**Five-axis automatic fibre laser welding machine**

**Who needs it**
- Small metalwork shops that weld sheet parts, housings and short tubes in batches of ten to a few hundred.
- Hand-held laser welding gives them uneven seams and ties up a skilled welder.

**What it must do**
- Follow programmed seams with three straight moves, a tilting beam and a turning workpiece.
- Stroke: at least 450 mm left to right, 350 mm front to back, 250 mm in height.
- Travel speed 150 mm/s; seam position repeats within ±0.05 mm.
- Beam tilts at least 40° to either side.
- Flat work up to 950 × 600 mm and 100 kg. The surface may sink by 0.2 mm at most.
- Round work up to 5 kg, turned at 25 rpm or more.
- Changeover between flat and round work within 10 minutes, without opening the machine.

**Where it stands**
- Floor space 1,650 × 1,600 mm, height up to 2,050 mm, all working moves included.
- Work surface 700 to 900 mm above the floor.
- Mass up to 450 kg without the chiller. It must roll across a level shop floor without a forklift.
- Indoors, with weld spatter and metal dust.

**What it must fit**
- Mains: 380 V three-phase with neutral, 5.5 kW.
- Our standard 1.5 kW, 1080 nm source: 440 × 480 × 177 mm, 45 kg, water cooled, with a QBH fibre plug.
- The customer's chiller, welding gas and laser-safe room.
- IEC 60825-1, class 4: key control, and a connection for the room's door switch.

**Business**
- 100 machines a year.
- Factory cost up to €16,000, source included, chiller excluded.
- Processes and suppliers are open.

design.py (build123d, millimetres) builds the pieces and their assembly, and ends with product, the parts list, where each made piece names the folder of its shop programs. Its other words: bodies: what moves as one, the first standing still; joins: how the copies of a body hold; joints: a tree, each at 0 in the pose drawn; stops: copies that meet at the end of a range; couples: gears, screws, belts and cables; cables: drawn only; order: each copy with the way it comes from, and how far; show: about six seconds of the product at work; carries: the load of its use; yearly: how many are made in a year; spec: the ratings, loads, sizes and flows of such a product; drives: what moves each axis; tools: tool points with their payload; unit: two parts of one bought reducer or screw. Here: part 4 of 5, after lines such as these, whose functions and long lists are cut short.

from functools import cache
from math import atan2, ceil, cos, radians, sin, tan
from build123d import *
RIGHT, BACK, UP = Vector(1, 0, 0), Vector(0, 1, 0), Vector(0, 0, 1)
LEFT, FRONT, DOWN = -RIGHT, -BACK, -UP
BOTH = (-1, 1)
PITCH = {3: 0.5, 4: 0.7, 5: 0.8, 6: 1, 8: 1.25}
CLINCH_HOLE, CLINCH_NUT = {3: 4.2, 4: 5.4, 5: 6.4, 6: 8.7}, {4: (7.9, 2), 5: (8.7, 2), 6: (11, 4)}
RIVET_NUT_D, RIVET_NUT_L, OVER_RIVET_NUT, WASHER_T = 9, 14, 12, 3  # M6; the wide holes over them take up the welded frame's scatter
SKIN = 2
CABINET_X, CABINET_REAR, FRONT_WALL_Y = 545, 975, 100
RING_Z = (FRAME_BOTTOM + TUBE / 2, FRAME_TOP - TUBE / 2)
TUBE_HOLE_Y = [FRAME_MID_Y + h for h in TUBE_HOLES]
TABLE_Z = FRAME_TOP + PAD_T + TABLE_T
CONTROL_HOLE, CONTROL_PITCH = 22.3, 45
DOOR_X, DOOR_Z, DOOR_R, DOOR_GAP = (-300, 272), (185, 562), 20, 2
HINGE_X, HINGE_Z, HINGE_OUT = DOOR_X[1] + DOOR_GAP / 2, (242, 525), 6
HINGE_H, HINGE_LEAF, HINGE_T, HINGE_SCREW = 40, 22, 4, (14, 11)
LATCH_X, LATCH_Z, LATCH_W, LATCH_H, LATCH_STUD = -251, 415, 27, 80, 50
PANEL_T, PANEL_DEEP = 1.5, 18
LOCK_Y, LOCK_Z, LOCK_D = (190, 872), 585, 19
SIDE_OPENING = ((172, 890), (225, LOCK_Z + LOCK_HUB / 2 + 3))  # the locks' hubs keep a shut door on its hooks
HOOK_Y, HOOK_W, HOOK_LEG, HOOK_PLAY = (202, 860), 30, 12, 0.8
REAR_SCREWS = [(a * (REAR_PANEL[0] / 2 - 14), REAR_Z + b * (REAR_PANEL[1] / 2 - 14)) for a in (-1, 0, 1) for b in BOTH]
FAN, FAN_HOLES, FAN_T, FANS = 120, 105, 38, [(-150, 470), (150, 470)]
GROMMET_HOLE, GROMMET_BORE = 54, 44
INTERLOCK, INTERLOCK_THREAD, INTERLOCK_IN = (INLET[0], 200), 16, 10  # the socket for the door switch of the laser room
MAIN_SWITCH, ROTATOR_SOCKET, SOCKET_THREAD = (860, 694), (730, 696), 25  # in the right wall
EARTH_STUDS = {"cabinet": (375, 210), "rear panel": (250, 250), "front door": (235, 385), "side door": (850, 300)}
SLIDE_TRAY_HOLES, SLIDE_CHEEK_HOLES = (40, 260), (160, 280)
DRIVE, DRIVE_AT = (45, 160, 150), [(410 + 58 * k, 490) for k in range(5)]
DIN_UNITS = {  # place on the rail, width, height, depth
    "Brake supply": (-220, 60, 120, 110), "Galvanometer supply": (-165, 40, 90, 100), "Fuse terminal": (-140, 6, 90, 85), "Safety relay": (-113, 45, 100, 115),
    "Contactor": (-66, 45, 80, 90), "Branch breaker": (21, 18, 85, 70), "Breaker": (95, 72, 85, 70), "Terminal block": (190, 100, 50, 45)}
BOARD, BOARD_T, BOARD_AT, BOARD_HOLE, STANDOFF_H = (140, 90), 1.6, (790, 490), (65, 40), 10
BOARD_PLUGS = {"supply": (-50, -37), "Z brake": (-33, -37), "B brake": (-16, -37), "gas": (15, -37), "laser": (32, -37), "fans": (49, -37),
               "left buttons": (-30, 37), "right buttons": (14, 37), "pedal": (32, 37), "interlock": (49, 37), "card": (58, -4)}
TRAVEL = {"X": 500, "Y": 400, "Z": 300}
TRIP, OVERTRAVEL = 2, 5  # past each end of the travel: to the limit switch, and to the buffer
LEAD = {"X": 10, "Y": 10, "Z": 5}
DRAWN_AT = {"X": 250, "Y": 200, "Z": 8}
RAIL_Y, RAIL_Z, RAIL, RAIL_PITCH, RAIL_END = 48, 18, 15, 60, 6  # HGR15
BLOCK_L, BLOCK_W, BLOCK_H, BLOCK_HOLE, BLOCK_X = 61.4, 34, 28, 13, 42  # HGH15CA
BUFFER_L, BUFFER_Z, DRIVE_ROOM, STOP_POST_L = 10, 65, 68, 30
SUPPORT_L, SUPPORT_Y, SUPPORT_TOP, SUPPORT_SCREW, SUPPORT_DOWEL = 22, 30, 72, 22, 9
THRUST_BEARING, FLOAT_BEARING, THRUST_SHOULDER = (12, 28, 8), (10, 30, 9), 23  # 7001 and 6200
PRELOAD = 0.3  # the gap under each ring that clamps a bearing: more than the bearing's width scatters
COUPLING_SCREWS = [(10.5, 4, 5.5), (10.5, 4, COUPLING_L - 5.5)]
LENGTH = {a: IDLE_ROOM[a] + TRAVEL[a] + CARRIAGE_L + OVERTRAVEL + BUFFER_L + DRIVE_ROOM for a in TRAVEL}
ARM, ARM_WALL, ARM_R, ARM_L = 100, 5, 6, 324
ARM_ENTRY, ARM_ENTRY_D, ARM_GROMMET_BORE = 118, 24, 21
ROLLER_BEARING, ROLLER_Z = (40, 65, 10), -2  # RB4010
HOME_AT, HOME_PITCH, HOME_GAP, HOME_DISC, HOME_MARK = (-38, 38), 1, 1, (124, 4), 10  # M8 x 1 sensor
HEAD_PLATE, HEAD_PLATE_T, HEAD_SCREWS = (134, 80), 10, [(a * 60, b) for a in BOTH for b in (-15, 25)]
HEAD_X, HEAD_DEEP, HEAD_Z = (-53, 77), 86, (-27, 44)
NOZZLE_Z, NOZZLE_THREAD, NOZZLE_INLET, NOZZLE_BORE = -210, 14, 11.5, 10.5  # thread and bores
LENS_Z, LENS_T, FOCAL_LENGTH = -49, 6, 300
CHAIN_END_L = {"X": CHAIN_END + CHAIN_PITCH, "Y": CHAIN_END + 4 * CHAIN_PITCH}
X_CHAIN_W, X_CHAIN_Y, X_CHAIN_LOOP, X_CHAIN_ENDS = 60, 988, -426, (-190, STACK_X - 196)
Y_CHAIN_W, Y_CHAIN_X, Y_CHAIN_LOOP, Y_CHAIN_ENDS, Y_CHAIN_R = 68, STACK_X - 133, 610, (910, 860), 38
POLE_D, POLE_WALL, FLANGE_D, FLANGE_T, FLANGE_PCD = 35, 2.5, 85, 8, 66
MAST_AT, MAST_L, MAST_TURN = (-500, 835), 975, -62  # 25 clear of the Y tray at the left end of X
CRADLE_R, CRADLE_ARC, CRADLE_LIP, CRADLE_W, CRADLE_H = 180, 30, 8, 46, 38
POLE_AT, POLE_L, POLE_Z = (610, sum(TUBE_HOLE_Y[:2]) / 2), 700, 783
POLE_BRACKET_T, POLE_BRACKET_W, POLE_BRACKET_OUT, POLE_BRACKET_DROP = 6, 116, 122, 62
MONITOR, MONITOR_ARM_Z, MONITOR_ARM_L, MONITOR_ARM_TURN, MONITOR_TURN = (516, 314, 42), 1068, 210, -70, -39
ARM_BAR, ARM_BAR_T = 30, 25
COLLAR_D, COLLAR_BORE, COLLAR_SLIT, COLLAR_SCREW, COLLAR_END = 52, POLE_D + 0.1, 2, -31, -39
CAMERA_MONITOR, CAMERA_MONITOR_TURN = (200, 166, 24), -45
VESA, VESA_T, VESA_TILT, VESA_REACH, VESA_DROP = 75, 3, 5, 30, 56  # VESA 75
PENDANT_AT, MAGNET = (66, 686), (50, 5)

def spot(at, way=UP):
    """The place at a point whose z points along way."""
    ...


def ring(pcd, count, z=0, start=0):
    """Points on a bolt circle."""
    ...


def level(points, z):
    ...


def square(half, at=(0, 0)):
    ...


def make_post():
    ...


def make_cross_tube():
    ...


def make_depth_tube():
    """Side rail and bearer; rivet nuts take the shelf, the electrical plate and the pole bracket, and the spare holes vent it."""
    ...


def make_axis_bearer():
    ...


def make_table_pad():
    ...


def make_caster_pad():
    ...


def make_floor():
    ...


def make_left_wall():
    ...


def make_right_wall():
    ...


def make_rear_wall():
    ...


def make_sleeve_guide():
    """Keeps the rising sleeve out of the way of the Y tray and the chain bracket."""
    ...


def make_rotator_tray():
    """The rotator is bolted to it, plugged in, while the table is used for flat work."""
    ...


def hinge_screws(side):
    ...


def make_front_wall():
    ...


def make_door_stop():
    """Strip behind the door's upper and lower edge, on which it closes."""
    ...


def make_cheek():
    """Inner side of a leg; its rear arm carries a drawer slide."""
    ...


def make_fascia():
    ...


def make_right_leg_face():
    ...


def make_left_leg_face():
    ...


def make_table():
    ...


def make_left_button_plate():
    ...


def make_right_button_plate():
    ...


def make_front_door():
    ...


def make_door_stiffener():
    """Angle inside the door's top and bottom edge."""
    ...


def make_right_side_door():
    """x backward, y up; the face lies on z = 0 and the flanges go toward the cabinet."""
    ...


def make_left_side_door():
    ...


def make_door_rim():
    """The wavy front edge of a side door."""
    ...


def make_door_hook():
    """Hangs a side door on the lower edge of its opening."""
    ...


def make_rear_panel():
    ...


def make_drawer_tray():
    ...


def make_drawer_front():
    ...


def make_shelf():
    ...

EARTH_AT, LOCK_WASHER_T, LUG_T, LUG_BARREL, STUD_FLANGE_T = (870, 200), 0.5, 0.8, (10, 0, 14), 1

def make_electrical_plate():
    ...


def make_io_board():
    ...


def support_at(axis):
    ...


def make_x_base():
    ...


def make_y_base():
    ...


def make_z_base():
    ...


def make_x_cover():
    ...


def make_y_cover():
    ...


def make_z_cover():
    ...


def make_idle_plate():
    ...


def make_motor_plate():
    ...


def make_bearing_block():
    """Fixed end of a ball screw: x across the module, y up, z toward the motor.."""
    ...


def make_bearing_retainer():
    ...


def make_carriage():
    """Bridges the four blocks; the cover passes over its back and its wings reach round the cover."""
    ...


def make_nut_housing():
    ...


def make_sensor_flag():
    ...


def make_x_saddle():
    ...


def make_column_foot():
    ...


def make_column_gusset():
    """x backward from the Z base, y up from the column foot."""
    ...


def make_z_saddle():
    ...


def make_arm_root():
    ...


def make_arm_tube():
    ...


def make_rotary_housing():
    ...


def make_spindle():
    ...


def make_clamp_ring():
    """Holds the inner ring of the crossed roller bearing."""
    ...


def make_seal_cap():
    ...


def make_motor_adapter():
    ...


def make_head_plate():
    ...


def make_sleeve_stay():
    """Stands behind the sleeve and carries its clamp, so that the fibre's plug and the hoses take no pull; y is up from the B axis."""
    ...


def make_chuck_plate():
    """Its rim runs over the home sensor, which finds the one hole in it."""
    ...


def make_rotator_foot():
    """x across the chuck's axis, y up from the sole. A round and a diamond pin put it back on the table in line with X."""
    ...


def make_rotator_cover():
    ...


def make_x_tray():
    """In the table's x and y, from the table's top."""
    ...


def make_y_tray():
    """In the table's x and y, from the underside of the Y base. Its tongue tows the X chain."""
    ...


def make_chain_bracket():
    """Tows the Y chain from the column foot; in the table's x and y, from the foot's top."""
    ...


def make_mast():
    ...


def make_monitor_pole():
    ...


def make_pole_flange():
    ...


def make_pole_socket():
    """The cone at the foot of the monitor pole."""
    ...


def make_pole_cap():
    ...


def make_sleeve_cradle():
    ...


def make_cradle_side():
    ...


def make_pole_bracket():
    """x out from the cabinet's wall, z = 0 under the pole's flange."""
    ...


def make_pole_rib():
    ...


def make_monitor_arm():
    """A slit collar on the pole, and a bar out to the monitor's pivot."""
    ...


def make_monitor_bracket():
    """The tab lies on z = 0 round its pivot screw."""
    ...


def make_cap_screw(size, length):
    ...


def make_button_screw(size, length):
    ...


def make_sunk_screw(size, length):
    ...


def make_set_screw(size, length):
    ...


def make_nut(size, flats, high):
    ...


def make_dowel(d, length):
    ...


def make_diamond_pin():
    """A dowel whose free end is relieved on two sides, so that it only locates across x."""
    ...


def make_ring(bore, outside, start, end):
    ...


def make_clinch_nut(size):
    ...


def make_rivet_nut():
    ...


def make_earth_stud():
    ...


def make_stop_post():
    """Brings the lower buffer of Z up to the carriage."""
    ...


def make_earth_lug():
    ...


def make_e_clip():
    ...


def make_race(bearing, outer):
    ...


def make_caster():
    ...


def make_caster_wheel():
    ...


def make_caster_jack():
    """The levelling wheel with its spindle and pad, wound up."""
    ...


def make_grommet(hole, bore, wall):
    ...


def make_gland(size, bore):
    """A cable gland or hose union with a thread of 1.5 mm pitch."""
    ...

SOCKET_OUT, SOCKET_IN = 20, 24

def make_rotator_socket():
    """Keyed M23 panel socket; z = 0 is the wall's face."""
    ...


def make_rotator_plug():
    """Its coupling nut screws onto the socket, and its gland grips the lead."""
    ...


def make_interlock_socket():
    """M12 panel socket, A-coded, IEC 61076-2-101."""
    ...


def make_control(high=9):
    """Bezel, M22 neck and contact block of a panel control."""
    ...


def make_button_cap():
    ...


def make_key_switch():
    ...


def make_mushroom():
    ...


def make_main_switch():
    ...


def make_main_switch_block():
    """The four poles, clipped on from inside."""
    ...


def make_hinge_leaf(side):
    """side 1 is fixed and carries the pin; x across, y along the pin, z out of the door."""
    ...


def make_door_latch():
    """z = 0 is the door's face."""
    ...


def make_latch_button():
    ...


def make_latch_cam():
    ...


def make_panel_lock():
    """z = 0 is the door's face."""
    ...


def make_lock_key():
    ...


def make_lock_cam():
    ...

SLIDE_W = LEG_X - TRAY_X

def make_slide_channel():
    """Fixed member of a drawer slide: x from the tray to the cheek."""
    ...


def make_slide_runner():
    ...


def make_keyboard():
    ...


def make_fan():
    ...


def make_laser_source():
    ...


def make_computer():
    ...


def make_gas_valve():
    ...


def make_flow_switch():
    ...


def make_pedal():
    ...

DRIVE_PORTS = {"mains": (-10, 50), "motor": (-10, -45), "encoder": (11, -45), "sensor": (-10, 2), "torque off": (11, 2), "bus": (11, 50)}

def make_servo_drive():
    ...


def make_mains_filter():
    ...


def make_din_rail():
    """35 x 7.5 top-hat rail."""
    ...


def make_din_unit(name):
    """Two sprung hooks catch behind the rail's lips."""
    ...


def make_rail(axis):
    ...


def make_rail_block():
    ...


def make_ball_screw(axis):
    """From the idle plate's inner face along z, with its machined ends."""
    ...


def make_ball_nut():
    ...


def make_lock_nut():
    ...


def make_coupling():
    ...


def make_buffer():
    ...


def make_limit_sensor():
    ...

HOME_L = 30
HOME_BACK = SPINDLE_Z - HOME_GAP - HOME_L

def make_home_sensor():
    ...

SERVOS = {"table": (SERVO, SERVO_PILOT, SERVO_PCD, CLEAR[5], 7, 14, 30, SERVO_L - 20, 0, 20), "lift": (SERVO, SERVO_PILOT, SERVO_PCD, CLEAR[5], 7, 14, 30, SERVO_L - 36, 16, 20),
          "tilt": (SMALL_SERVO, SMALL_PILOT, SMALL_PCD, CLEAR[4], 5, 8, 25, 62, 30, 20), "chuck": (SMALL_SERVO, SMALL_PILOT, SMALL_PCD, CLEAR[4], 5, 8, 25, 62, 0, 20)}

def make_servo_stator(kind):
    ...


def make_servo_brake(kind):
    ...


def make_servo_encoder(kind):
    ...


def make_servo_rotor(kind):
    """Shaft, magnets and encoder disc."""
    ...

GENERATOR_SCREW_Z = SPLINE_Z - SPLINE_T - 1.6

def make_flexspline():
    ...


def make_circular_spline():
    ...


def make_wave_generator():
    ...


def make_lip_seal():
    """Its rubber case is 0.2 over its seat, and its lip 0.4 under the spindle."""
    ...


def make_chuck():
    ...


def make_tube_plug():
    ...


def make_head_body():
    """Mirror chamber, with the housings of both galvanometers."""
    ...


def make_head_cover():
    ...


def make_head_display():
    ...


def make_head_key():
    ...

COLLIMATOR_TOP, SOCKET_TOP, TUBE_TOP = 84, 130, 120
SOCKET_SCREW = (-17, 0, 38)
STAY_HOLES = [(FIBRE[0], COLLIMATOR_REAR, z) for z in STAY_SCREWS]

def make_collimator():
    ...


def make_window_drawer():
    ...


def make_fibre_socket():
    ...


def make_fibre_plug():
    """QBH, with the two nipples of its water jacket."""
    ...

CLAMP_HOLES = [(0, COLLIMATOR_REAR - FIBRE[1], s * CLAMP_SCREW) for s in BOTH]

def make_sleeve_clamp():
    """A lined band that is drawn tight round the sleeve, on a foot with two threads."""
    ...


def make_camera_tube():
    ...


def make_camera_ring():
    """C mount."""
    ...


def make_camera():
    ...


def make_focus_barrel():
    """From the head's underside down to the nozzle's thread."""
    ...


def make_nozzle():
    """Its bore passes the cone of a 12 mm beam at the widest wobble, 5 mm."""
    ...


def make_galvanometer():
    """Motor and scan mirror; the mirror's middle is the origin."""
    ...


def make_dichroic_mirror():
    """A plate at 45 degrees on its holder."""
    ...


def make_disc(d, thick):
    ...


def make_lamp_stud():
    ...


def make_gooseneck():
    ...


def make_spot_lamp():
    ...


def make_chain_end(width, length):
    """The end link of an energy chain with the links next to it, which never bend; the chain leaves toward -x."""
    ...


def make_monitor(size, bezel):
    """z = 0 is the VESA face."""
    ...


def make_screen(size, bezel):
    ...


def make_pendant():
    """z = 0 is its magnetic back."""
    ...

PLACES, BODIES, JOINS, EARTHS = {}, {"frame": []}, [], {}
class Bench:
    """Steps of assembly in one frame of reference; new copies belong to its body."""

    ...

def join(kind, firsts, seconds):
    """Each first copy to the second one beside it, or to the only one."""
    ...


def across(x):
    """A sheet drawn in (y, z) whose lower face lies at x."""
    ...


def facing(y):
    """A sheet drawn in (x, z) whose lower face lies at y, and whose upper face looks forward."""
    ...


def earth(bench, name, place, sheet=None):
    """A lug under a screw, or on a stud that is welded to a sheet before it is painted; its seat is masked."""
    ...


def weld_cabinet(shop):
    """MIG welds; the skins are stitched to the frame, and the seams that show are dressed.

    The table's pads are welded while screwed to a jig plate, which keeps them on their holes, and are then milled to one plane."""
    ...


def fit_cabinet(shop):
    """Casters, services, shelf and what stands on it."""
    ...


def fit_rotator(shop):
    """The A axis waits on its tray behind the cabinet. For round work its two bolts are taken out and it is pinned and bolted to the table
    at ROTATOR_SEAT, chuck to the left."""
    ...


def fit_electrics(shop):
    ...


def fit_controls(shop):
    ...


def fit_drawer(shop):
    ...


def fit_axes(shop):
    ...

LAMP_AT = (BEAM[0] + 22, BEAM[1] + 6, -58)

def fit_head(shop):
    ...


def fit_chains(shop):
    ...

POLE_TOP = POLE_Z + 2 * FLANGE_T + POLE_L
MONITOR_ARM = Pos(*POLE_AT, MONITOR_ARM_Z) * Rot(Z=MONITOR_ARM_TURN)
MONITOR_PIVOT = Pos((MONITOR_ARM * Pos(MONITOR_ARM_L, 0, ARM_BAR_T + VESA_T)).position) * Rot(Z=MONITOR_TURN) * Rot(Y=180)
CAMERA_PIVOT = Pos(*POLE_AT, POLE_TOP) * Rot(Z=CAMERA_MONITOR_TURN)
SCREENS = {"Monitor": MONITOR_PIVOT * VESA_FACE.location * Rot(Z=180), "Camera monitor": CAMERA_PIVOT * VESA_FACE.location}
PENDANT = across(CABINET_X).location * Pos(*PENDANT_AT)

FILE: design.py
def fit_poles(shop):
    for name, foot, length in (("Mast", Pos(*MAST_AT, TABLE_Z), MAST_L), ("Monitor pole", Pos(*POLE_AT, POLE_Z), POLE_L)):
        if name != "Mast":
            bracket = Bench(Pos(CABINET_X, POLE_AT[1], POLE_Z))
            angle = bracket.put("Pole bracket")
            ribs = [facing(s * (POLE_BRACKET_W / 2 - 7) + POLE_BRACKET_T / 2) for s in BOTH]
            join("weld", bracket.put("Pole rib", ribs, RIGHT + DOWN), angle)
            shop.mount("pole bracket", bracket, RIGHT)
            shop.screw("Cap screw M6x20", [(CABINET_X + POLE_BRACKET_T, y, RING_Z[1]) for y in TUBE_HOLE_Y[:2]], RIGHT)
        group = Bench(foot)
        flange, tube = group.put("Pole flange"), group.put(name, [Pos(0, 0, FLANGE_T)])
        if name != "Mast":
            join("weld", group.put("Pole socket", [Pos(0, 0, FLANGE_T)], travel=length) * 2, flange + tube)
        top = group.put("Sleeve cradle" if name == "Mast" else "Pole cap", [Pos(0, 0, FLANGE_T + length) * Rot(Z=MAST_TURN)])
        join("weld", flange + top, tube)
        if name == "Mast":
            crown = group.at(Pos(0, 0, FLANGE_T + length) * Rot(Z=MAST_TURN))
            join("weld", crown.put("Cradle side", [facing(y) for y in (-CRADLE_W / 2, CRADLE_W / 2 + SKIN)]), top)
        shop.mount(name.lower(), group, UP)
        shop.at(foot).screw("Cap screw M6x16", ring(FLANGE_PCD, 4, FLANGE_T, 45), UP)
    arm = shop.at(MONITOR_ARM)
    join("clamp", arm.put("Monitor arm", travel=POLE_TOP - MONITOR_ARM_Z + 10), tube)
    arm.screw("Cap screw M6x25", [(COLLAR_SCREW, ARM_BAR / 2, ARM_BAR_T / 2)], BACK, 30)
    for (name, screen), pivot, head in zip(SCREENS.items(), (MONITOR_PIVOT, CAMERA_PIVOT), ((0, 0, 0), (0, 0, VESA_T))):
        shop.put("Monitor bracket", [pivot], UP, 120)
        shop.screw("Cap screw M8x16", [(pivot * Pos(head)).position], UP)
        face = shop.at(screen)
        face.step([face.copy(name), face.copy(f"{name} screen")], UP, 40)
        face.screw("Cap screw M4x10", level(square(VESA / 2), -VESA_T), DOWN, 12)
    pendant = Bench(PENDANT)
    case, magnet = pendant.put("Pendant"), pendant.put("Pendant magnet", way=DOWN)
    shop.mount("pendant", pendant, RIGHT)
    join("glue", magnet, case)
    join("magnet", magnet, ["Right wall-1"])


DOOR_FACE = facing(FRONT_WALL_Y)


def fit_doors(shop):
    for s, name in zip(BOTH, ("Left", "Right")):
        face, group = s * (CABINET_X + PANEL_DEEP), Bench()
        door = group.put(f"{name} side door", [across(face)])
        join("weld", group.put("Door rim", [across(min(s * CABINET_X, face - s * PANEL_T))], LEFT * s), door)
        hooks = [Pos(s * CABINET_X, y, SIDE_OPENING[1][0]) * Rot(Z=90 - 90 * s) for y in HOOK_Y]
        join("weld", group.put("Door hook", hooks, LEFT * s), door)
        earth(group, f"{name.lower()} door", spot((face - s * PANEL_T, *EARTH_STUDS["side door"]), LEFT * s), door)
        shop.mount(f"{name.lower()} door", group, [UP * 14, RIGHT * s * 40])
        locks = [Plane((face, y, LOCK_Z), x_dir=BACK * s, z_dir=RIGHT * s) for y in LOCK_Y]
        shop.step([shop.copy("Panel lock", locks[0])] + [shop.copy("Lock key", locks[0]) for _ in range(s > 0)], RIGHT * s, 40)
        shop.put("Panel lock", locks[1:], RIGHT * s)
        for y, lock in zip(LOCK_Y, locks):
            shop.put("Lock cam", [lock], [LEFT * s * 45, DOWN * 150 + FRONT * (y - LOCK_Y[0]), LEFT * s * 500, FRONT * 300])
    leaf = Bench(DOOR_FACE, "door")
    door = leaf.put("Front door", [Pos(0, 0, -SKIN)])
    middle = (sum(DOOR_X) / 2, sum(DOOR_Z) / 2)
    join("weld", leaf.put("Door stiffener", [Pos(*middle, -SKIN) * Rot(Z=turn) * Pos(0, DOOR_Z[1] - middle[1] - 10) * Rot(X=180) for turn in (0, 180)], DOWN), door)
    join("press", leaf.put("Stud", [Pos(LATCH_X, LATCH_Z + s * LATCH_STUD) * Rot(X=180) for s in BOTH]), door)
    earth(leaf, "front door", Pos(*EARTH_STUDS["front door"], -SKIN) * Rot(Y=180), door)
    for z in HINGE_Z:
        leaf.step([leaf.copy("Hinge door leaf", Pos(HINGE_X, z)), leaf.copy("Hinge wall leaf", Pos(HINGE_X, z), "frame")], UP, 20)
    leaf.screw("Sunk screw M4x12", level(hinge_screws(-1), HINGE_T), UP)
    leaf.screw("Nut M4", level(hinge_screws(-1), -SKIN), DOWN)
    shop.mount("front door", leaf, FRONT)
    wall = shop.at(DOOR_FACE)
    wall.screw("Sunk screw M4x12", level(hinge_screws(1), HINGE_T), UP)
    wall.screw("Nut M4", level(hinge_screws(1), -SKIN), DOWN, CABINET_REAR)
    latch = wall.at(Pos(LATCH_X, LATCH_Z), "door")
    latch.step([latch.copy("Door latch"), latch.copy("Latch button"), latch.copy("Latch cam", body="latch")], DOWN, CABINET_REAR)
    latch.screw("Nut M4", [(0, s * LATCH_STUD, -SKIN - 3) for s in BOTH], DOWN, CABINET_REAR)
    panel = Bench(facing(CABINET_REAR + PANEL_T))
    earth(panel, "rear panel", Pos(*EARTH_STUDS["rear panel"], PANEL_T), panel.put("Rear panel"))
    panel.put("Fan", [Pos(*at, PANEL_T) for at in FANS])
    panel.screw("Button screw M4x10", [(x, z, 0) for at in FANS for x, z in square(FAN_HOLES / 2, at)], DOWN)
    shop.mount("rear panel", panel, BACK)
    shop.screw("Button screw M5x10", [(x, CABINET_REAR + PANEL_T, z) for x, z in REAR_SCREWS], BACK)


SHOP = Bench()
weld_cabinet(SHOP)
fit_cabinet(SHOP)
fit_rotator(SHOP)
fit_electrics(SHOP)
fit_controls(SHOP)
fit_drawer(SHOP)
fit_axes(SHOP)
fit_head(SHOP)
fit_chains(SHOP)
fit_poles(SHOP)
fit_doors(SHOP)


def copies(piece, shape):
    return [place * shape for place in PLACES[piece]]


if __name__ == "__main__":
    assembly = Compound(children=[
        *copies("Floor", make_floor()),  # Floor
        *copies("Caster pad", make_caster_pad()),  # Caster pad
        *copies("Post", make_post()),  # Post
        *copies("Cross tube", make_cross_tube()),  # Cross tube
        *copies("Depth tube", make_depth_tube()),  # Depth tube
        *copies("Axis bearer", make_axis_bearer()),  # Axis bearer
        *copies("Table pad", make_table_pad()),  # Table pad
        *copies("Front wall", make_front_wall()),  # Front wall
        *copies("Door stop", make_door_stop()),  # Door stop
        *copies("Cheek", make_cheek()),  # Cheek
        *copies("Left wall", make_left_wall()),  # Left wall
        *copies("Right wall", make_right_wall()),  # Right wall
        *copies("Rear wall", make_rear_wall()),  # Rear wall
        *copies("Sleeve guide", make_sleeve_guide()),  # Sleeve guide
        *copies("Rotator tray", make_rotator_tray()),  # Rotator tray
        *copies("Left leg face", make_left_leg_face()),  # Left leg face
        *copies("Right leg face", make_right_leg_face()),  # Right leg face
        *copies("Fascia", make_fascia()),  # Fascia
        *copies("Table", make_table()),  # Table
        *copies("Left button plate", make_left_button_plate()),  # Left button plate
        *copies("Right button plate", make_right_button_plate()),  # Right button plate
        *copies("Front door", make_front_door()),  # Front door
        *copies("Door stiffener", make_door_stiffener()),  # Door stiffener
        *copies("Left side door", make_left_side_door()),  # Left side door
        *copies("Right side door", make_right_side_door()),  # Right side door
        *copies("Door rim", make_door_rim()),  # Door rim
        *copies("Door hook", make_door_hook()),  # Door hook
        *copies("Rear panel", make_rear_panel()),  # Rear panel
        *copies("Drawer tray", make_drawer_tray()),  # Drawer tray
        *copies("Drawer front", make_drawer_front()),  # Drawer front
        *copies("Shelf", make_shelf()),  # Shelf
        *copies("Electrical plate", make_electrical_plate()),  # Electrical plate
        *copies("X base", make_x_base()),  # X base
        *copies("Y base", make_y_base()),  # Y base
        *copies("Z base", make_z_base()),  # Z base
        *copies("X cover", make_x_cover()),  # X cover
        *copies("Y cover", make_y_cover()),  # Y cover
        *copies("Z cover", make_z_cover()),  # Z cover
        *copies("Idle plate", make_idle_plate()),  # Idle plate
        *copies("Motor plate", make_motor_plate()),  # Motor plate
        *copies("Bearing block", make_bearing_block()),  # Bearing block
        *copies("Bearing retainer", make_bearing_retainer()),  # Bearing retainer
        *copies("Carriage", make_carriage()),  # Carriage
        *copies("Nut housing", make_nut_housing()),  # Nut housing
        *copies("Sensor flag", make_sensor_flag()),  # Sensor flag
        *copies("X saddle", make_x_saddle()),  # X saddle
        *copies("Column foot", make_column_foot()),  # Column foot
        *copies("Column gusset", make_column_gusset()),  # Column gusset
        *copies("Z saddle", make_z_saddle()),  # Z saddle
        *copies("Arm root", make_arm_root()),  # Arm root
        *copies("Arm tube", make_arm_tube()),  # Arm tube
        *copies("Rotary housing", make_rotary_housing()),  # Rotary housing
        *copies("Spindle", make_spindle()),  # Spindle
        *copies("Clamp ring", make_clamp_ring()),  # Clamp ring
        *copies("Seal cap", make_seal_cap()),  # Seal cap
        *copies("Motor adapter", make_motor_adapter()),  # Motor adapter
        *copies("Head plate", make_head_plate()),  # Head plate
        *copies("Sleeve stay", make_sleeve_stay()),  # Sleeve stay
        *copies("Chuck plate", make_chuck_plate()),  # Chuck plate
        *copies("Rotator foot", make_rotator_foot()),  # Rotator foot
        *copies("Rotator cover", make_rotator_cover()),  # Rotator cover
        *copies("X tray", make_x_tray()),  # X tray
        *copies("Y tray", make_y_tray()),  # Y tray
        *copies("Chain bracket", make_chain_bracket()),  # Chain bracket
        *copies("Mast", make_mast()),  # Mast
        *copies("Monitor pole", make_monitor_pole()),  # Monitor pole
        *copies("Pole flange", make_pole_flange()),  # Pole flange
        *copies("Pole socket", make_pole_socket()),  # Pole socket
        *copies("Pole cap", make_pole_cap()),  # Pole cap
        *copies("Sleeve cradle", make_sleeve_cradle()),  # Sleeve cradle
        *copies("Cradle side", make_cradle_side()),  # Cradle side
        *copies("Pole bracket", make_pole_bracket()),  # Pole bracket
        *copies("Pole rib", make_pole_rib()),  # Pole rib
        *copies("Monitor arm", make_monitor_arm()),  # Monitor arm
        *copies("Monitor bracket", make_monitor_bracket()),  # Monitor bracket
        *copies("I/O board", make_io_board()),  # I/O board
        *copies("X rail", make_rail("X")),  # X rail
        *copies("X ball screw", make_ball_screw("X")),  # X ball screw
        *copies("X ball nut", make_ball_nut()),  # X ball nut
        *copies("Y rail", make_rail("Y")),  # Y rail
        *copies("Y ball screw", make_ball_screw("Y")),  # Y ball screw
        *copies("Y ball nut", make_ball_nut()),  # Y ball nut
        *copies("Z rail", make_rail("Z")),  # Z rail
        *copies("Z ball screw", make_ball_screw("Z")),  # Z ball screw
        *copies("Z ball nut", make_ball_nut()),  # Z ball nut
        *copies("Rail block", make_rail_block()),  # Rail block
        *copies("Coupling", make_coupling()),  # Coupling
        *copies("Buffer", make_buffer()),  # Buffer
        *copies("Limit sensor", make_limit_sensor()),  # Limit sensor
        *copies("Home sensor", make_home_sensor()),  # Home sensor
        *copies("E-clip", make_e_clip()),  # E-clip
        *copies("Screw lock nut", make_lock_nut()),  # Screw lock nut
        *copies("Thrust bearing inner ring", make_race(THRUST_BEARING, False)),  # Thrust bearing inner ring
        *copies("Thrust bearing outer ring", make_race(THRUST_BEARING, True)),  # Thrust bearing outer ring
        *copies("Float bearing inner ring", make_race(FLOAT_BEARING, False)),  # Float bearing inner ring
        *copies("Float bearing outer ring", make_race(FLOAT_BEARING, True)),  # Float bearing outer ring
        *copies("Roller bearing inner ring", make_race(ROLLER_BEARING, False)),  # Roller bearing inner ring
        *copies("Roller bearing outer ring", make_race(ROLLER_BEARING, True)),  # Roller bearing outer ring
        *copies("Table servo stator", make_servo_stator("table")),  # Table servo stator
        *copies("Table servo rotor", make_servo_rotor("table")),  # Table servo rotor
        *copies("Table servo encoder", make_servo_encoder("table")),  # Table servo encoder
        *copies("Z servo stator", make_servo_stator("lift")),  # Z servo stator
        *copies("Z servo rotor", make_servo_rotor("lift")),  # Z servo rotor
        *copies("Z servo encoder", make_servo_encoder("lift")),  # Z servo encoder
        *copies("Z servo brake", make_servo_brake("lift")),  # Z servo brake
        *copies("B servo stator", make_servo_stator("tilt")),  # B servo stator
        *copies("B servo rotor", make_servo_rotor("tilt")),  # B servo rotor
        *copies("B servo encoder", make_servo_encoder("tilt")),  # B servo encoder
        *copies("B servo brake", make_servo_brake("tilt")),  # B servo brake
        *copies("A servo stator", make_servo_stator("chuck")),  # A servo stator
        *copies("A servo rotor", make_servo_rotor("chuck")),  # A servo rotor
        *copies("A servo encoder", make_servo_encoder("chuck")),  # A servo encoder
        *copies("B wave generator", make_wave_generator()),  # B wave generator
        *copies("B flexspline", make_flexspline()),  # B flexspline
        *copies("B circular spline", make_circular_spline()),  # B circular spline
        *copies("A wave generator", make_wave_generator()),  # A wave generator
        *copies("A flexspline", make_flexspline()),  # A flexspline
        *copies("A circular spline", make_circular_spline()),  # A circular spline
        *copies("Lip seal", make_lip_seal()),  # Lip seal
        *copies("Chuck", make_chuck()),  # Chuck
        *copies("Tube plug", make_tube_plug()),  # Tube plug
        *copies("Head body", make_head_body()),  # Head body
        *copies("Head cover", make_head_cover()),  # Head cover
        *copies("Head display", make_head_display()),  # Head display
        *copies("Head key", make_head_key()),  # Head key
        *copies("Collimator", make_collimator()),  # Collimator
        *copies("Window drawer", make_window_drawer()),  # Window drawer
        *copies("Fibre socket", make_fibre_socket()),  # Fibre socket
        *copies("Galvanometer", make_galvanometer()),  # Galvanometer
        *copies("Dichroic mirror", make_dichroic_mirror()),  # Dichroic mirror
        *copies("Camera tube", make_camera_tube()),  # Camera tube
        *copies("Focus barrel", make_focus_barrel()),  # Focus barrel
        *copies("Nozzle", make_nozzle()),  # Nozzle
        *copies("Fibre plug", make_fibre_plug()),  # Fibre plug
        *copies("Sleeve clamp", make_sleeve_clamp()),  # Sleeve clamp
        *copies("Camera ring", make_camera_ring()),  # Camera ring
        *copies("Camera", make_camera()),  # Camera
        *copies("Lamp stud", make_lamp_stud()),  # Lamp stud
        *copies("Gooseneck", make_gooseneck()),  # Gooseneck
        *copies("Spot lamp", make_spot_lamp()),  # Spot lamp
        *copies("Collimating lens", make_disc(26, 6)),  # Collimating lens
        *copies("Focus lens", make_disc(30, LENS_T)),  # Focus lens
        *copies("Protective window", make_disc(30, 2)),  # Protective window
        *copies("X chain end", make_chain_end(X_CHAIN_W, CHAIN_END_L["X"])),  # X chain end
        *copies("Y chain end", make_chain_end(Y_CHAIN_W, CHAIN_END_L["Y"])),  # Y chain end
        *copies("Monitor", make_monitor(MONITOR, 17)),  # Monitor
        *copies("Monitor screen", make_screen(MONITOR, 17)),  # Monitor screen
        *copies("Camera monitor", make_monitor(CAMERA_MONITOR, 15)),  # Camera monitor
        *copies("Camera monitor screen", make_screen(CAMERA_MONITOR, 15)),  # Camera monitor screen
        *copies("Pendant", make_pendant()),  # Pendant
        *copies("Pedal", make_pedal()),  # Pedal
        *copies("Keyboard", make_keyboard()),  # Keyboard
        *copies("Laser source", make_laser_source()),  # Laser source
        *copies("Computer", make_computer()),  # Computer
        *copies("Gas valve", make_gas_valve()),  # Gas valve
        *copies("Flow switch", make_flow_switch()),  # Flow switch
        *copies("Servo drive", make_servo_drive()),  # Servo drive
        *copies("Mains filter", make_mains_filter()),  # Mains filter
        *copies("DIN rail", make_din_rail()),  # DIN rail
        *copies("Brake supply", make_din_unit("Brake supply")),  # Brake supply
        *copies("Galvanometer supply", make_din_unit("Galvanometer supply")),  # Galvanometer supply
        *copies("Fuse terminal", make_din_unit("Fuse terminal")),  # Fuse terminal
        *copies("Safety relay", make_din_unit("Safety relay")),  # Safety relay
        *copies("Contactor", make_din_unit("Contactor")),  # Contactor
        *copies("Branch breaker", make_din_unit("Branch breaker")),  # Branch breaker
        *copies("Breaker", make_din_unit("Breaker")),  # Breaker
        *copies("Terminal block", make_din_unit("Terminal block")),  # Terminal block
        *copies("Fan", make_fan()),  # Fan
        *copies("Main switch", make_main_switch()),  # Main switch
        *copies("Key switch", make_key_switch()),  # Key switch
        *copies("Yellow button", make_control()),  # Yellow button
        *copies("Yellow button cap", make_button_cap()),  # Yellow button cap
        *copies("Green button", make_control()),  # Green button
        *copies("Green button cap", make_button_cap()),  # Green button cap
        *copies("Stop button", make_control()),  # Stop button
        *copies("Stop button cap", make_mushroom()),  # Stop button cap
        *copies("Stop ring", make_ring(CONTROL_HOLE, 60, 0, 1)),  # Stop ring
        *copies("Ring nut M22", make_ring(22, 30, 0, 7)),  # Ring nut M22
        *copies("Mains gland", make_gland(25, 16)),  # Mains gland
        *copies("Hose union", make_gland(25, 10)),  # Hose union
        *copies("Lock nut M25", make_nut(25, 32, 6)),  # Lock nut M25
        *copies("Lead gland", make_gland(16, 10)),  # Lead gland
        *copies("Lock nut M16", make_nut(16, 20, 5)),  # Lock nut M16
        *copies("Rotator socket", make_rotator_socket()),  # Rotator socket
        *copies("Rotator plug", make_rotator_plug()),  # Rotator plug
        *copies("Interlock socket", make_interlock_socket()),  # Interlock socket
        *copies("Caster", make_caster()),  # Caster
        *copies("Caster wheel", make_caster_wheel()),  # Caster wheel
        *copies("Caster jack", make_caster_jack()),  # Caster jack
        *copies("Door latch", make_door_latch()),  # Door latch
        *copies("Latch button", make_latch_button()),  # Latch button
        *copies("Latch cam", make_latch_cam()),  # Latch cam
        *copies("Panel lock", make_panel_lock()),  # Panel lock
        *copies("Lock cam", make_lock_cam()),  # Lock cam
        *copies("Lock key", make_lock_key()),  # Lock key
        *copies("Slide channel", make_slide_channel()),  # Slide channel
        *copies("Slide runner", make_slide_runner()),  # Slide runner
        *copies("Earth lug", make_earth_lug()),  # Earth lug
        *copies("Earth stud", make_earth_stud()),  # Earth stud
        *copies("Rivet nut", make_rivet_nut()),  # Rivet nut
        *copies("Stop post", make_stop_post()),  # Stop post
        *copies("Main switch block", make_main_switch_block()),  # Main switch block
        *copies("Sleeve gland", make_gland(50, 37)),  # Sleeve gland
        *copies("Lock nut M50", make_nut(50, 60, 7)),  # Lock nut M50
        *copies("Nut M8x1", make_nut(8, 13, 4)),  # Nut M8x1
        *copies("Washer M6", make_ring(6.4, 17, 0, WASHER_T)),  # Washer M6
        *copies("Clinch nut M6", make_clinch_nut(6)),  # Clinch nut M6
        *copies("Grommet", make_grommet(GROMMET_HOLE, GROMMET_BORE, SKIN)),  # Grommet
        *copies("Arm grommet", make_grommet(ARM_ENTRY_D, ARM_GROMMET_BORE, ARM_WALL)),  # Arm grommet
        *copies("Clinch nut M4", make_clinch_nut(4)),  # Clinch nut M4
        *copies("Clinch nut M5", make_clinch_nut(5)),  # Clinch nut M5
        *copies("Lock washer", make_ring(4.3, 8, 0, LOCK_WASHER_T)),  # Lock washer
        *copies("Hinge wall leaf", make_hinge_leaf(1)),  # Hinge wall leaf
        *copies("Hinge door leaf", make_hinge_leaf(-1)),  # Hinge door leaf
        *copies("Standoff", make_ring(3, CLINCH_HOLE[3], 0, STANDOFF_H)),  # Standoff
        *copies("Stud", make_dowel(4, 10)),  # Stud
        *copies("Nut M4", make_nut(4, 7, 3.2)),  # Nut M4
        *copies("Pendant magnet", make_disc(*MAGNET)),  # Pendant magnet
        *copies("Button screw M3x6", make_button_screw(3, 6)),  # Button screw M3x6
        *copies("Button screw M3x6, thread lock", make_button_screw(3, 6)),  # Button screw M3x6, thread lock
        *copies("Button screw M4x6", make_button_screw(4, 6)),  # Button screw M4x6
        *copies("Button screw M4x8, thread lock", make_button_screw(4, 8)),  # Button screw M4x8, thread lock
        *copies("Button screw M4x10", make_button_screw(4, 10)),  # Button screw M4x10
        *copies("Button screw M4x10, thread lock", make_button_screw(4, 10)),  # Button screw M4x10, thread lock
        *copies("Button screw M5x10", make_button_screw(5, 10)),  # Button screw M5x10
        *copies("Button screw M6x12", make_button_screw(6, 12)),  # Button screw M6x12
        *copies("Button screw M6x20", make_button_screw(6, 20)),  # Button screw M6x20
        *copies("Cap screw M3x8, thread lock", make_cap_screw(3, 8)),  # Cap screw M3x8, thread lock
        *copies("Cap screw M3x12", make_cap_screw(3, 12)),  # Cap screw M3x12
        *copies("Cap screw M3x16", make_cap_screw(3, 16)),  # Cap screw M3x16
        *copies("Cap screw M4x10", make_cap_screw(4, 10)),  # Cap screw M4x10
        *copies("Cap screw M4x12", make_cap_screw(4, 12)),  # Cap screw M4x12
        *copies("Cap screw M4x16", make_cap_screw(4, 16)),  # Cap screw M4x16
        *copies("Cap screw M4x20", make_cap_screw(4, 20)),  # Cap screw M4x20
        *copies("Cap screw M5x12, thread lock", make_cap_screw(5, 12)),  # Cap screw M5x12, thread lock
        *copies("Cap screw M5x16", make_cap_screw(5, 16)),  # Cap screw M5x16
        *copies("Cap screw M5x20", make_cap_screw(5, 20)),  # Cap screw M5x20
        *copies("Cap screw M6x16", make_cap_screw(6, 16)),  # Cap screw M6x16
        *copies("Cap screw M6x16, thread lock", make_cap_screw(6, 16)),  # Cap screw M6x16, thread lock
        *copies("Cap screw M6x20", make_cap_screw(6, 20)),  # Cap screw M6x20
        *copies("Cap screw M6x25", make_cap_screw(6, 25)),  # Cap screw M6x25
        *copies("Cap screw M6x50", make_cap_screw(6, 50)),  # Cap screw M6x50
        *copies("Cap screw M8x16", make_cap_screw(8, 16)),  # Cap screw M8x16
        *copies("Set screw M3x5, thread lock", make_set_screw(3, 5)),  # Set screw M3x5, thread lock
        *copies("Set screw M4x6", make_set_screw(4, 6)),  # Set screw M4x6
        *copies("Sunk screw M4x12", make_sunk_screw(4, 12)),  # Sunk screw M4x12
        *copies("Sunk screw M5x12", make_sunk_screw(5, 12)),  # Sunk screw M5x12
        *copies("Sunk screw M8x20", make_sunk_screw(8, 20)),  # Sunk screw M8x20
        *copies("Dowel 4x12", make_dowel(4, 12)),  # Dowel 4x12
        *copies("Dowel 5x16", make_dowel(5, 16)),  # Dowel 5x16
        *copies("Dowel 6x20", make_dowel(6, 20)),  # Dowel 6x20
        *copies("Diamond pin", make_diamond_pin()),  # Diamond pin
    ])


# ================================================================ the product
BLACK, WHITE, RED = "#1d1f24 paint", "#eef1f0 paint", "#d0101e paint"
STEEL, SHEET, GALVANISED, ALUMINIUM = "mild steel S235", "steel DC01", "galvanised steel DX51D", "aluminium 6061-T6"
ANODISED, BLACK_ANODISED = "#d9dcdf aluminium", "#26282c aluminium"


def made(material, finish, *names):
    return {n: {"folder": n.lower().replace("/", "").replace(" ", "_"), "material": material, "finish": finish} for n in names}


def thread(d, pitch, start, end, male=False):
    return {"male": male, "d": d, "pitch": pitch, "from": list(start), "to": list(end)}


def tapped(points, face, size, depth):
    return [thread(size, PITCH[size], Vector(p), Vector(p) - face * depth) for p in points]


def along_z(d, pitch, start, end, male=False):
    return {"threads": [thread(d, pitch, (0, 0, start), (0, 0, end), male)]}


def bought(name, parts):
    """parts: for each piece of the unit its finish, material, grams and further words."""
    return {piece: {"bought": name, "finish": finish, "material": material, "grams": grams, **dict(*more)} for piece, (finish, material, grams, *more) in parts.items()}


def standard(name):
    kind, size = name.split(",")[0].rsplit(" ", 1)
    norm = {"Cap screw": "ISO4762", "Button screw": "ISO7380", "Sunk screw": "ISO10642", "Set screw": "ISO4026", "Dowel": "ISO2338", "Nut": "ISO4032"}.get(kind)
    return {name: {"bought": f"{norm} {size}"}} if norm and name != "Nut housing" else {}


def servo(piece, name, grams):
    finishes = {"stator": ("#4a4d52 aluminium", "aluminium"), "rotor": ("steel", "steel"), "encoder": ("black plastic", "plastic"), "brake": ("#2c2e32 aluminium", "steel")}
    return bought(name, {f"{piece} {part}": (*finishes[part], g) for part, g in zip(finishes, grams)})


def strain_wave(axis, ratio):
    grub = {"threads": tapped([(9, 0, GENERATOR_SCREW_Z)], RIGHT, 3, 5)}
    return bought(f"strain wave gear set CSF-17-{ratio}, {ratio}:1", {
        f"{axis} wave generator": ("steel", "steel", 60, grub), f"{axis} flexspline": ("steel", "steel", 30), f"{axis} circular spline": ("steel", "steel", 70)})


def ball_screw(axis):
    end = support_at(axis) + SUPPORT_L
    return bought(f"ball screw SFU16{LEAD[axis]:02d} C5, 16 mm, lead {LEAD[axis]} mm, {LENGTH[axis]} long, ends machined, nut preloaded", {
        f"{axis} ball screw": ("steel", "steel", round(1.45 * LENGTH[axis]), along_z(12, 1, end + 13, end + PRELOAD, True)), f"{axis} ball nut": ("steel", "steel", 220)})


def push_button(piece, name, colour):
    return bought(name, {piece: ("chrome", "plastic", 40, NECK), f"{piece} cap": (f"{colour} plastic", "plastic", 4)})


def monitor(piece, name, grams, glass):
    return bought(name, {piece: ("#1a1b1e plastic", "plastic", 0.7 * grams, {"threads": tapped(level(square(VESA / 2), 0), DOWN, 4, 9)}), f"{piece} screen": (f"{glass} plastic", "glass", 0.3 * grams)})


NECK = along_z(22, 1, -14, 0, True)
GLAND = along_z(25, 1.5, -12, 0, True)
PIECES = {
    **made(STEEL, BLACK, "Post", "Cross tube", "Depth tube", "Axis bearer", "Table pad", "Caster pad", "Mast", "Monitor pole", "Pole flange", "Pole socket", "Pole cap",
           "Pole bracket", "Pole rib", "Monitor bracket"),
    **made(SHEET, BLACK, "Floor", "Front wall", "Door stop", "Cheek", "Left wall", "Right wall", "Rear wall", "Left leg face", "Right leg face", "Fascia", "Left button plate",
           "Right button plate", "Drawer tray", "X tray", "Y tray", "Sleeve cradle", "Cradle side", "Sleeve guide", "Rotator tray"),
    **made(SHEET, WHITE, "Front door", "Door stiffener", "Left side door", "Right side door", "Door rim", "Door hook", "Rear panel"),
    **made(SHEET, RED, "Drawer front"),
    **made(SHEET, "blackened steel", "Sensor flag"),
    **made(STEEL, "#45464a steel", "Table"),
    **made(GALVANISED, "zinc steel", "Shelf", "Electrical plate", "Chain bracket"),
    **made("aluminium 6063-T6", BLACK_ANODISED, "X base", "Y base", "Z base"),
    **made("aluminium 5052-H32", RED, "X cover", "Y cover", "Z cover"),
    **made(ALUMINIUM, ANODISED, "Idle plate", "Motor plate", "Bearing block", "Carriage", "Nut housing", "X saddle", "Column foot", "Column gusset", "Z saddle", "Seal cap", "Motor adapter",
           "Head plate", "Rotator foot", "Rotator cover"),
    **made(ALUMINIUM, "#55575c aluminium", "Rotary housing"),
    **made(ALUMINIUM, BLACK_ANODISED, "Monitor arm"),
    **made(ALUMINIUM, BLACK, "Arm root", "Arm tube"),
    **made(STEEL, "blackened steel", "Bearing retainer", "Clamp ring", "Sleeve stay"),
    **made("steel C45", "blackened steel", "Chuck plate"),
    **made("alloy steel 42CrMo4", "steel", "Spindle"),
    **made("FR4", "green", "I/O board"),
    **{k: v for name in PLACES if " " in name for k, v in standard(name).items()},
    **{f"Clinch nut M{size}": {"bought": f"CLINCH M{size}"} for size in CLINCH_NUT},
    "Standoff": {"bought": f"STANDOFF M3x{STANDOFF_H}"}, "Stud": {"bought": "STUD M4x10"}, "E-clip": {"bought": "DIN6799 8"}, "Nut M8x1": {"bought": "ISO4035 M8x1"},
    **bought("hardened dowel ISO 8734 6 m6 x 20", {"Dowel 6x20": ("steel", "steel", 4.4)}),
    **bought("hardened diamond locating pin 6 m6 x 20", {"Diamond pin": ("steel", "steel", 4)}),
    **bought("heavy washer DIN 7349 6.4 x 17 x 3", {"Washer M6": ("zinc steel", "steel", 4.6)}),
    **bought("knurled rivet nut M6 with reduced head", {"Rivet nut": ("zinc steel", "steel", 3, along_z(6, 1, -5, -RIVET_NUT_L))}),
    **bought("flanged earthing weld stud M4 x 8", {"Earth stud": ("copper", "steel", 1.4, along_z(4, 0.7, STUD_FLANGE_T, STUD_FLANGE_T + 8, True))}),
    **bought("hexagon spacer M4 x 30, male and female", {"Stop post": ("zinc steel", "steel", 12, {"threads": [thread(4, 0.7, (0, 0, -6), (0, 0, 0), True), *tapped([(0, 0, STOP_POST_L)], UP, 4, 10)]})}),
    "Float bearing inner ring": {"bought": "BEARING 6200"}, "Float bearing outer ring": {"bought": "BEARING 6200"},
    **bought("angular contact ball bearing 7001, 12 x 28 x 8, of a matched DF pair with light preload", {"Thrust bearing inner ring": ("steel", "steel", 8), "Thrust bearing outer ring": ("steel", "steel", 14)}),
    **bought("crossed roller bearing RB4010, 40 x 65 x 10", {"Roller bearing inner ring": ("steel", "steel", 70), "Roller bearing outer ring": ("steel", "steel", 90)}),
    **{k: v for a in TRAVEL for k, v in ball_screw(a).items()},
    **{k: v for a in TRAVEL for k, v in bought(f"profile rail HGR15, {LENGTH[a] - 2 * RAIL_END} long", {f"{a} rail": ("steel", "steel", round(1.4 * LENGTH[a]))}).items()},
    **bought("profile rail block HGH15CA, preloaded", {"Rail block": ("steel", "steel", 180, {"threads": tapped(level(square(BLOCK_HOLE), BLOCK_H), UP, 4, 5.5)})}),
    **bought("precision lock nut M12 x 1", {"Screw lock nut": ("blackened steel", "steel", 14, along_z(12, 1, 0, 12))}),
    **bought("clamping disc coupling 30 x 30, bores 10 and 14, 5 N m", {"Coupling": ("aluminium", "aluminium", 45, {"threads": tapped([(x, -0.6, z) for x, y, z in COUPLING_SCREWS], BACK, 3, 9)})}),
    **bought("polyurethane buffer 10 x 10 with M4 stud", {"Buffer": ("#c9a227 plastic", "polyurethane", 3, along_z(4, 0.7, -6, 0, True))}),
    **bought("inductive limit and home switch, flat, 4 mm range, 24 V", {"Limit sensor": ("black plastic", "plastic", 12)}),
    **bought("inductive home switch M8 x 1, 2 mm range on all metals, 24 V", {"Home sensor": ("steel", "steel", 12, along_z(8, HOME_PITCH, HOME_BACK, HOME_BACK + HOME_L, True))}),
    **servo("Table servo", "AC servo motor 400 W 220 V, 1.27 N m, 3000 rpm, with 23 bit encoder", (850, 290, 60)),
    **servo("Z servo", "AC servo motor 400 W 220 V, 1.27 N m, 3000 rpm, with 23 bit encoder and 24 V brake 1.3 N m", (800, 280, 60, 360)),
    **servo("B servo", "AC servo motor 150 W 220 V, 0.48 N m, 3000 rpm, with 23 bit encoder and 24 V brake 0.48 N m", (360, 120, 40, 200)),
    **servo("A servo", "AC servo motor 150 W 220 V, 0.48 N m, 3000 rpm, with 23 bit encoder", (360, 110, 40)),
    **strain_wave("B", 100), **strain_wave("A", 50),
    **bought("radial shaft seal 50 x 62 x 7 NBR", {"Lip seal": ("black rubber", "rubber NBR", 12)}),
    **bought("three-jaw chuck K11-80, front mounting", {"Chuck": ("steel", "steel", 1800)}),
    **bought("square tube plug 100 x 100", {"Tube plug": ("black plastic", "HDPE", 45)}),

    **bought(f"wobble laser welding head 2 kW, QBH, focal length {FOCAL_LENGTH}, two galvanometers, water cooled", {
        "Head body": ("#dfe2e5 aluminium", "aluminium", 1500, {"threads": tapped([(x, 0, z) for x, z in HEAD_SCREWS], BACK, 5, 9)}),
        "Head cover": ("#eceef0 aluminium", "aluminium", 90), "Head display": ("#12404a plastic", "glass", 5), "Head key": ("#55585c plastic", "plastic", 0.06),
        "Collimator": ("#dfe2e5 aluminium", "aluminium", 260, {"threads": tapped(STAY_HOLES, BACK, 4, 8)}),
        "Collimating lens": ("clear", "glass", 8), "Window drawer": ("#6a6c70 aluminium", "aluminium", 15),
        "Fibre socket": ("#26282c aluminium", "steel", 200, {"threads": tapped([SOCKET_SCREW], LEFT, 4, 7)}), "Galvanometer": ("#26282c aluminium", "steel", 130), "Dichroic mirror": ("#b9a5d6 plastic", "glass", 45),
        "Camera tube": ("#dfe2e5 aluminium", "aluminium", 130, along_z(25.4, 0.794, TUBE_TOP - HEAD_Z[1], TUBE_TOP - HEAD_Z[1] - 6)),
        "Focus barrel": ("#dfe2e5 aluminium", "aluminium", 330, {"threads": [thread(NOZZLE_THREAD, 1, (0, 0, -152), (0, 0, -142)), *tapped([(22, 6, LAMP_AT[2] - HEAD_Z[0])], RIGHT, 8, 6)]}),
        "Focus lens": ("clear", "glass", 10), "Protective window": ("clear", "glass", 3)}),
    **bought(f"welding nozzle M{NOZZLE_THREAD} x 1, bore {NOZZLE_BORE}", {"Nozzle": ("copper", "copper", 20, along_z(NOZZLE_THREAD, 1, 8, 0, True))}),
    **bought("QBH plug of the delivery fibre, water cooled", {"Fibre plug": ("steel", "steel", 220)}),
    **bought("rubber-lined hose clamp 36 with foot, two M4", {"Sleeve clamp": ("zinc steel", "steel", 45, {"threads": tapped(CLAMP_HOLES, BACK, 4, 5)})}),
    **bought("C-mount camera 12 V", {"Camera": ("#b3121c aluminium", "aluminium", 120), "Camera ring": ("#26282c aluminium", "aluminium", 30, along_z(25.4, 0.794, -5, 0, True))}),
    **bought("gooseneck LED spot lamp 12 V 3 W", {
        "Lamp stud": ("steel", "steel", 14, {"threads": [thread(8, 1.25, (-5, 0, 0), (0, 0, 0), True)]}), "Gooseneck": ("#c9ccd0 steel", "steel", 150), "Spot lamp": ("aluminium", "aluminium", 80)}),
    **bought("energy chain 28 x 60, R46", {"X chain end": ("#202124 plastic", "PA6", 45)}),
    **bought("energy chain 28 x 68, R38", {"Y chain end": ("#202124 plastic", "PA6", 80)}),
    **monitor("Monitor", "22 inch monitor 220 V 25 W, VESA 75", 2800, "#aebdc4"), **monitor("Camera monitor", "8 inch camera monitor 12 V 6 W, VESA 75", 600, "#3d5860"),
    **bought("handwheel pendant with stop button, 24 V", {"Pendant": ("#2a2c31 plastic", "plastic", 520)}),
    **bought("neodymium disc magnet 50 x 5", {"Pendant magnet": ("nickel", "magnet", 74)}),
    **bought("foot pedal switch 24 V", {"Pedal": ("#e0b400 paint", "steel", 400)}),
    **bought("USB keyboard", {"Keyboard": ("black plastic", "plastic", 550)}),
    **bought("fibre laser source 1.5 kW, 1080 nm, 380 V, water cooled, with interlock, fuse and thermal cut-out", {"Laser source": ("#c4c7ca paint", "steel", 45000)}),
    **bought("industrial computer 220 V 150 W with five-axis motion card and galvanometer driver", {"Computer": ("#303236 paint", "steel", 7000)}),
    **bought("gas regulator with solenoid valve 24 V 5 W and pressure switch", {"Gas valve": ("aluminium", "aluminium", 600)}),
    **bought("water flow and temperature switch 24 V, opens under 1.5 l/min or over 35 C", {"Flow switch": ("brass", "brass", 350)}),
    **bought("servo drive 400 W 220 V, 2.8 A, 9 A peak, with two-channel safe torque off", {"Servo drive": ("#33363b plastic", "plastic", 1000)}),
    **bought("mains filter 3P+N 380 V 20 A", {"Mains filter": ("zinc steel", "steel", 900)}),
    **bought("DIN rail 35 x 7.5", {"DIN rail": ("zinc steel", "steel", 170)}),
    **bought("power supply 24 V 10 A", {"Brake supply": ("#b4b8bd plastic", "plastic", 900)}),
    **bought("power supply +-15 V 3 A", {"Galvanometer supply": ("#b4b8bd plastic", "plastic", 450)}),
    **bought("two-level fuse terminal with 5 x 20 fuse, 2 A slow", {"Fuse terminal": ("black plastic", "plastic", 30)}),
    **bought("two-channel safety relay 24 V with six safety contacts, feedback loop and manual reset", {"Safety relay": ("#e8c400 plastic", "plastic", 350)}),
    **bought("four-pole contactor 380 V 25 A, coil 24 V, with mirror contact", {"Contactor": ("#8c9096 plastic", "plastic", 380)}),
    **bought("four-pole circuit breaker 380 V 20 A", {"Breaker": ("white plastic", "plastic", 460)}),
    **bought("circuit breaker 1P+N 220 V 10 A", {"Branch breaker": ("white plastic", "plastic", 120)}),
    **bought("terminal blocks 20 way, 32 A, with neutral and earth terminals", {"Terminal block": ("#8c9096 plastic", "plastic", 220)}),
    **bought("fan 120 x 38, 24 V 6 W, with filter", {"Fan": ("black plastic", "plastic", 260, {"threads": tapped(level(square(FAN_HOLES / 2), 0), DOWN, 4, 12)})}),
    **bought("four-pole main switch 380 V 25 A, lockable", {"Main switch": ("#c0281e plastic", "plastic", 50, NECK), "Main switch block": ("#8c9096 plastic", "plastic", 200)}),
    **bought("key switch 22 mm, 24 V", {"Key switch": ("chrome", "plastic", 60, NECK)}),
    **push_button("Yellow button", "push button 22 mm, yellow, 24 V", "#d6d29a"), **push_button("Green button", "push button 22 mm, green, 24 V", "#12b886"),
    **push_button("Stop button", "emergency stop button 22 mm, two channels, 24 V", "#e8321e"),
    **bought("stop button ring 60 mm", {"Stop ring": ("#f0a818 plastic", "plastic", 3)}),
    **bought("ring nut M22 x 1", {"Ring nut M22": ("black plastic", "plastic", 3, along_z(22, 1, 0, 7))}),
    **bought("cable gland M25 x 1.5", {"Mains gland": ("black plastic", "PA6", 20, GLAND)}),
    **bought("bulkhead hose union M25 x 1.5", {"Hose union": ("brass", "brass", 90, GLAND)}),
    **bought("lock nut M25 x 1.5", {"Lock nut M25": ("brass", "brass", 18, along_z(25, 1.5, 0, 6))}),
    **bought("cable gland M16 x 1.5, for cables of 4.5 to 10", {"Lead gland": ("black plastic", "PA6", 9, along_z(16, 1.5, -12, 0, True))}),
    **bought("lock nut M16 x 1.5", {"Lock nut M16": ("brass", "brass", 6, along_z(16, 1.5, 0, 5))}),
    **bought("keyed hybrid servo socket M23, 630 V 20 A, with leading earth pin", {"Rotator socket": ("nickel", "zinc", 70, {"threads": [
        thread(SOCKET_THREAD, 1.5, (0, 0, -12), (0, 0, 0), True), thread(23, 1, (0, 0, SOCKET_OUT), (0, 0, 8), True)]})}),
    **bought("keyed hybrid servo plug M23, 630 V 20 A, with cable clamp", {"Rotator plug": ("nickel", "zinc", 130, along_z(23, 1, 10, SOCKET_OUT))}),
    **bought("keyed panel socket M12, four poles, 4 A, with M16 x 1.5 neck", {"Interlock socket": ("nickel", "brass", 20, along_z(INTERLOCK_THREAD, 1.5, -INTERLOCK_IN, 0, True))}),
    **bought("cable gland M50 x 1.5", {"Sleeve gland": ("black plastic", "PA6", 70, along_z(50, 1.5, -12, 0, True))}),
    **bought("lock nut M50 x 1.5", {"Lock nut M50": ("black plastic", "PA6", 10, along_z(50, 1.5, 0, 7))}),
    **bought("cable grommet 54 x 44", {"Grommet": ("black rubber", "rubber EPDM", 8)}),
    **bought("cable grommet 24 x 21, for a 5 mm wall", {"Arm grommet": ("black rubber", "rubber EPDM", 2)}),
    **bought("ring cable lug M4, 4 mm2, angled", {"Earth lug": ("tin", "copper", 2)}),
    **bought("serrated lock washer DIN 6798 A4.3", {"Lock washer": ("zinc steel", "spring steel", 0.2)}),
    **bought("levelling caster GD-80F, 500 kg", {"Caster": ("#e9e9e4 paint", "aluminium", 800), "Caster wheel": ("#2a2b2e plastic", "PA6", 120), "Caster jack": ("#e07a1f plastic", "steel", 280)}),
    **bought("flush push-button latch with key lock and detent", {"Door latch": ("#5c6066 paint", "zinc", 110), "Latch button": ("#d0101e plastic", "plastic", 2), "Latch cam": ("zinc steel", "steel", 30)}),
    **bought("cam lock 19 mm", {
        "Panel lock": ("#3a3c40 steel", "zinc", 45, along_z(LOCK_D, 1, -25, 0, True)), "Lock cam": ("zinc steel", "steel", 50, along_z(LOCK_D, 1, -PANEL_T, -23)), "Lock key": ("brass", "brass", 12)}),
    **bought("butt hinge 40 x 44", {"Hinge wall leaf": ("black paint", "zinc", 35), "Hinge door leaf": ("black paint", "zinc", 25)}),
    **bought("ball bearing drawer slide 300 mm with hold-in and hold-out detents, 15 N", {
        "Slide channel": ("zinc steel", "steel", 170, {"threads": tapped([(SLIDE_W, y, 0) for y in SLIDE_CHEEK_HOLES], RIGHT, 4, 4)}),
        "Slide runner": ("zinc steel", "steel", 110, {"threads": tapped([(0, y, 0) for y in SLIDE_TRAY_HOLES], LEFT, 4, 7)})}),
}


def joint(name, kind, on, moves, plane, at, axis, **more):
    return {"name": name, "type": kind, "on": on, "moves": moves, "at": Bench(plane).point(at), "axis": Bench(plane).way(axis), **more}


CARRIERS = {"X": "frame", "Y": "X slide", "Z": "Y slide"}
RANGE = {a: [-OVERTRAVEL - DRAWN_AT[a], TRAVEL[a] + OVERTRAVEL - DRAWN_AT[a]] for a in TRAVEL}
RATIO = {"B": 100, "A": 50}
SERVO_TORQUE, SCREW_EFFICIENCY = 1.27, 0.88
THRUST = {a: round(SERVO_TORQUE * radians(360) / LEAD[a] * 1000 * SCREW_EFFICIENCY, -2) for a in TRAVEL}
MOTORS = {"X": ["Table servo stator-1", "Table servo rotor-1"], "Y": ["Table servo stator-2", "Table servo rotor-2"], **{a: [f"{a} servo stator-1", f"{a} servo rotor-1"] for a in "ZBA"}}
DOOR_OPEN = 132.8


# ================================================================ cables and hoses
BLACK_LEAD, BLUE, GREY, ORANGE, EARTH = "black rubber", "#2f6fd0 plastic", "#8c9096 plastic", "#e8761e plastic", "#9ac42a plastic"


def on(copy, point=(0, 0, 0)):
    """A point of a copy, where it stands in the machine."""
    piece, count = copy.rsplit("-", 1)
    return (PLACES[piece][int(count) - 1] * Pos(Vector(point))).position


def stations(stretches):
    return [(body, Vector(p)) for body, *points in stretches for p in points]


def station(body, point, way):
    return [body, [round(v, 2) for v in point], [round(v, 3) for v in way.normalized()]]


def runs(d, *stretches):
    """Straight runs with round corners; each stretch is a body and its points."""
    points = stations(stretches)
    legs = [b - a for (_, a), (_, b) in zip(points, points[1:])]
    through = [station(*points[0], legs[0])]
    for k, (body, point) in enumerate(points[1:-1]):
        before, after = legs[k:k + 2]
        room = min(before.length / (2 if k else 1), after.length / (2 if k + 2 < len(legs) else 1)) - 0.5
        back = min(max(4 * d * tan(radians(before.get_angle(after)) / 2), d), room)
        through += [station(body, point - before.normalized() * back, before), station(body, point + after.normalized() * back, after)]
    return through + [station(*points[-1], legs[-1])]


def hangs(first, last, *stretches):
    """A free curve through points, which leaves along first and arrives along last."""
    points = stations(stretches)
    ways = [(b - a).normalized() + (c - b).normalized() for (_, a), (_, b), (_, c) in zip(points, points[1:], points[2:])]
    return [station(body, point, Vector(way)) for (body, point), way in zip(points, [first, *ways, last])]


def bends(*corners):
    """Straight runs and true arcs; each corner is a body, a point and the radius of its arc."""
    points = [Vector(point) for body, point, radius in corners]
    ways = [(b - a).normalized() for a, b in zip(points, points[1:])]
    through = [station(corners[0][0], points[0], ways[0])]
    for (body, _, radius), point, before, after in zip(corners[1:], points[1:], ways, ways[1:]):
        turn, inward = before.get_angle(after), (after - before * before.dot(after)).normalized()
        start, count = point - before * radius * tan(radians(turn) / 2), ceil(turn / 31)
        for a in [radians(turn * k / count) for k in range(count + 1)]:
            through.append(station(body, start + (before * sin(a) + inward * (1 - cos(a))) * radius, before * cos(a) + inward * sin(a)))
    return through + [station(corners[-1][0], points[-1], ways[-1])]


def cable(d, through, finish=BLACK_LEAD):
    return {"d": d, "finish": finish, "through": through}


def wire(d, *points, finish=BLACK_LEAD, body="frame"):
    return cable(d, runs(d, (body, *points)), finish)


def wrap(d, length, body, point, way, finish):
    """A tie or a length of tape round a bundle."""
    return cable(d, [station(body, Vector(point) + Vector(way) * s * length / 2, Vector(way)) for s in BOTH], finish)


def patch(d, start, end, x, finish=GREY):
    """From one unit of the electrical plate to another, in the wiring plane at x."""
    elbow = [(x, end.Y, start.Z)] if min(abs(end.Y - start.Y), abs(end.Z - start.Z)) > 7 * d else []
    return wire(d, start, (x, start.Y, start.Z), *elbow, (x, end.Y, end.Z), end, finish=finish)


def drive(axis, port):
    return on(f"Servo drive-{'AXYZB'.index(axis) + 1}", (*DRIVE_PORTS[port], DRIVE[2] - 14))


def din(name, side, along=0, count=1):
    """The upper or lower terminals of a unit on the rail."""
    high, deep = DIN_UNITS[name][2:]
    return on(f"{name}-{count}", (along, side * 0.39 * high, 0.7 * deep))


def plug(name):
    return on("I/O board-1", (*BOARD_PLUGS[name], BOARD_T + 8))


def motor_plug(axis, lead, side=(10, 0, 0)):
    kind = {"Z": "lift", "B": "tilt", "A": "chuck"}.get(axis, "table")
    frame, (stator, brake, encoder) = SERVOS[kind][0], SERVOS[kind][7:]
    z = {"motor": 12 - stator, "brake": -stator - brake / 2, "encoder": -stator - brake - encoder / 2}[lead]
    return on(MOTORS[axis][0], Vector(frame / 2, 0, z) + side)


def sensor(axis, k, end):
    return on(f"Limit sensor-{3 * 'XYZ'.index(axis) + k + 1}", (14 * end, 3.5, -2))
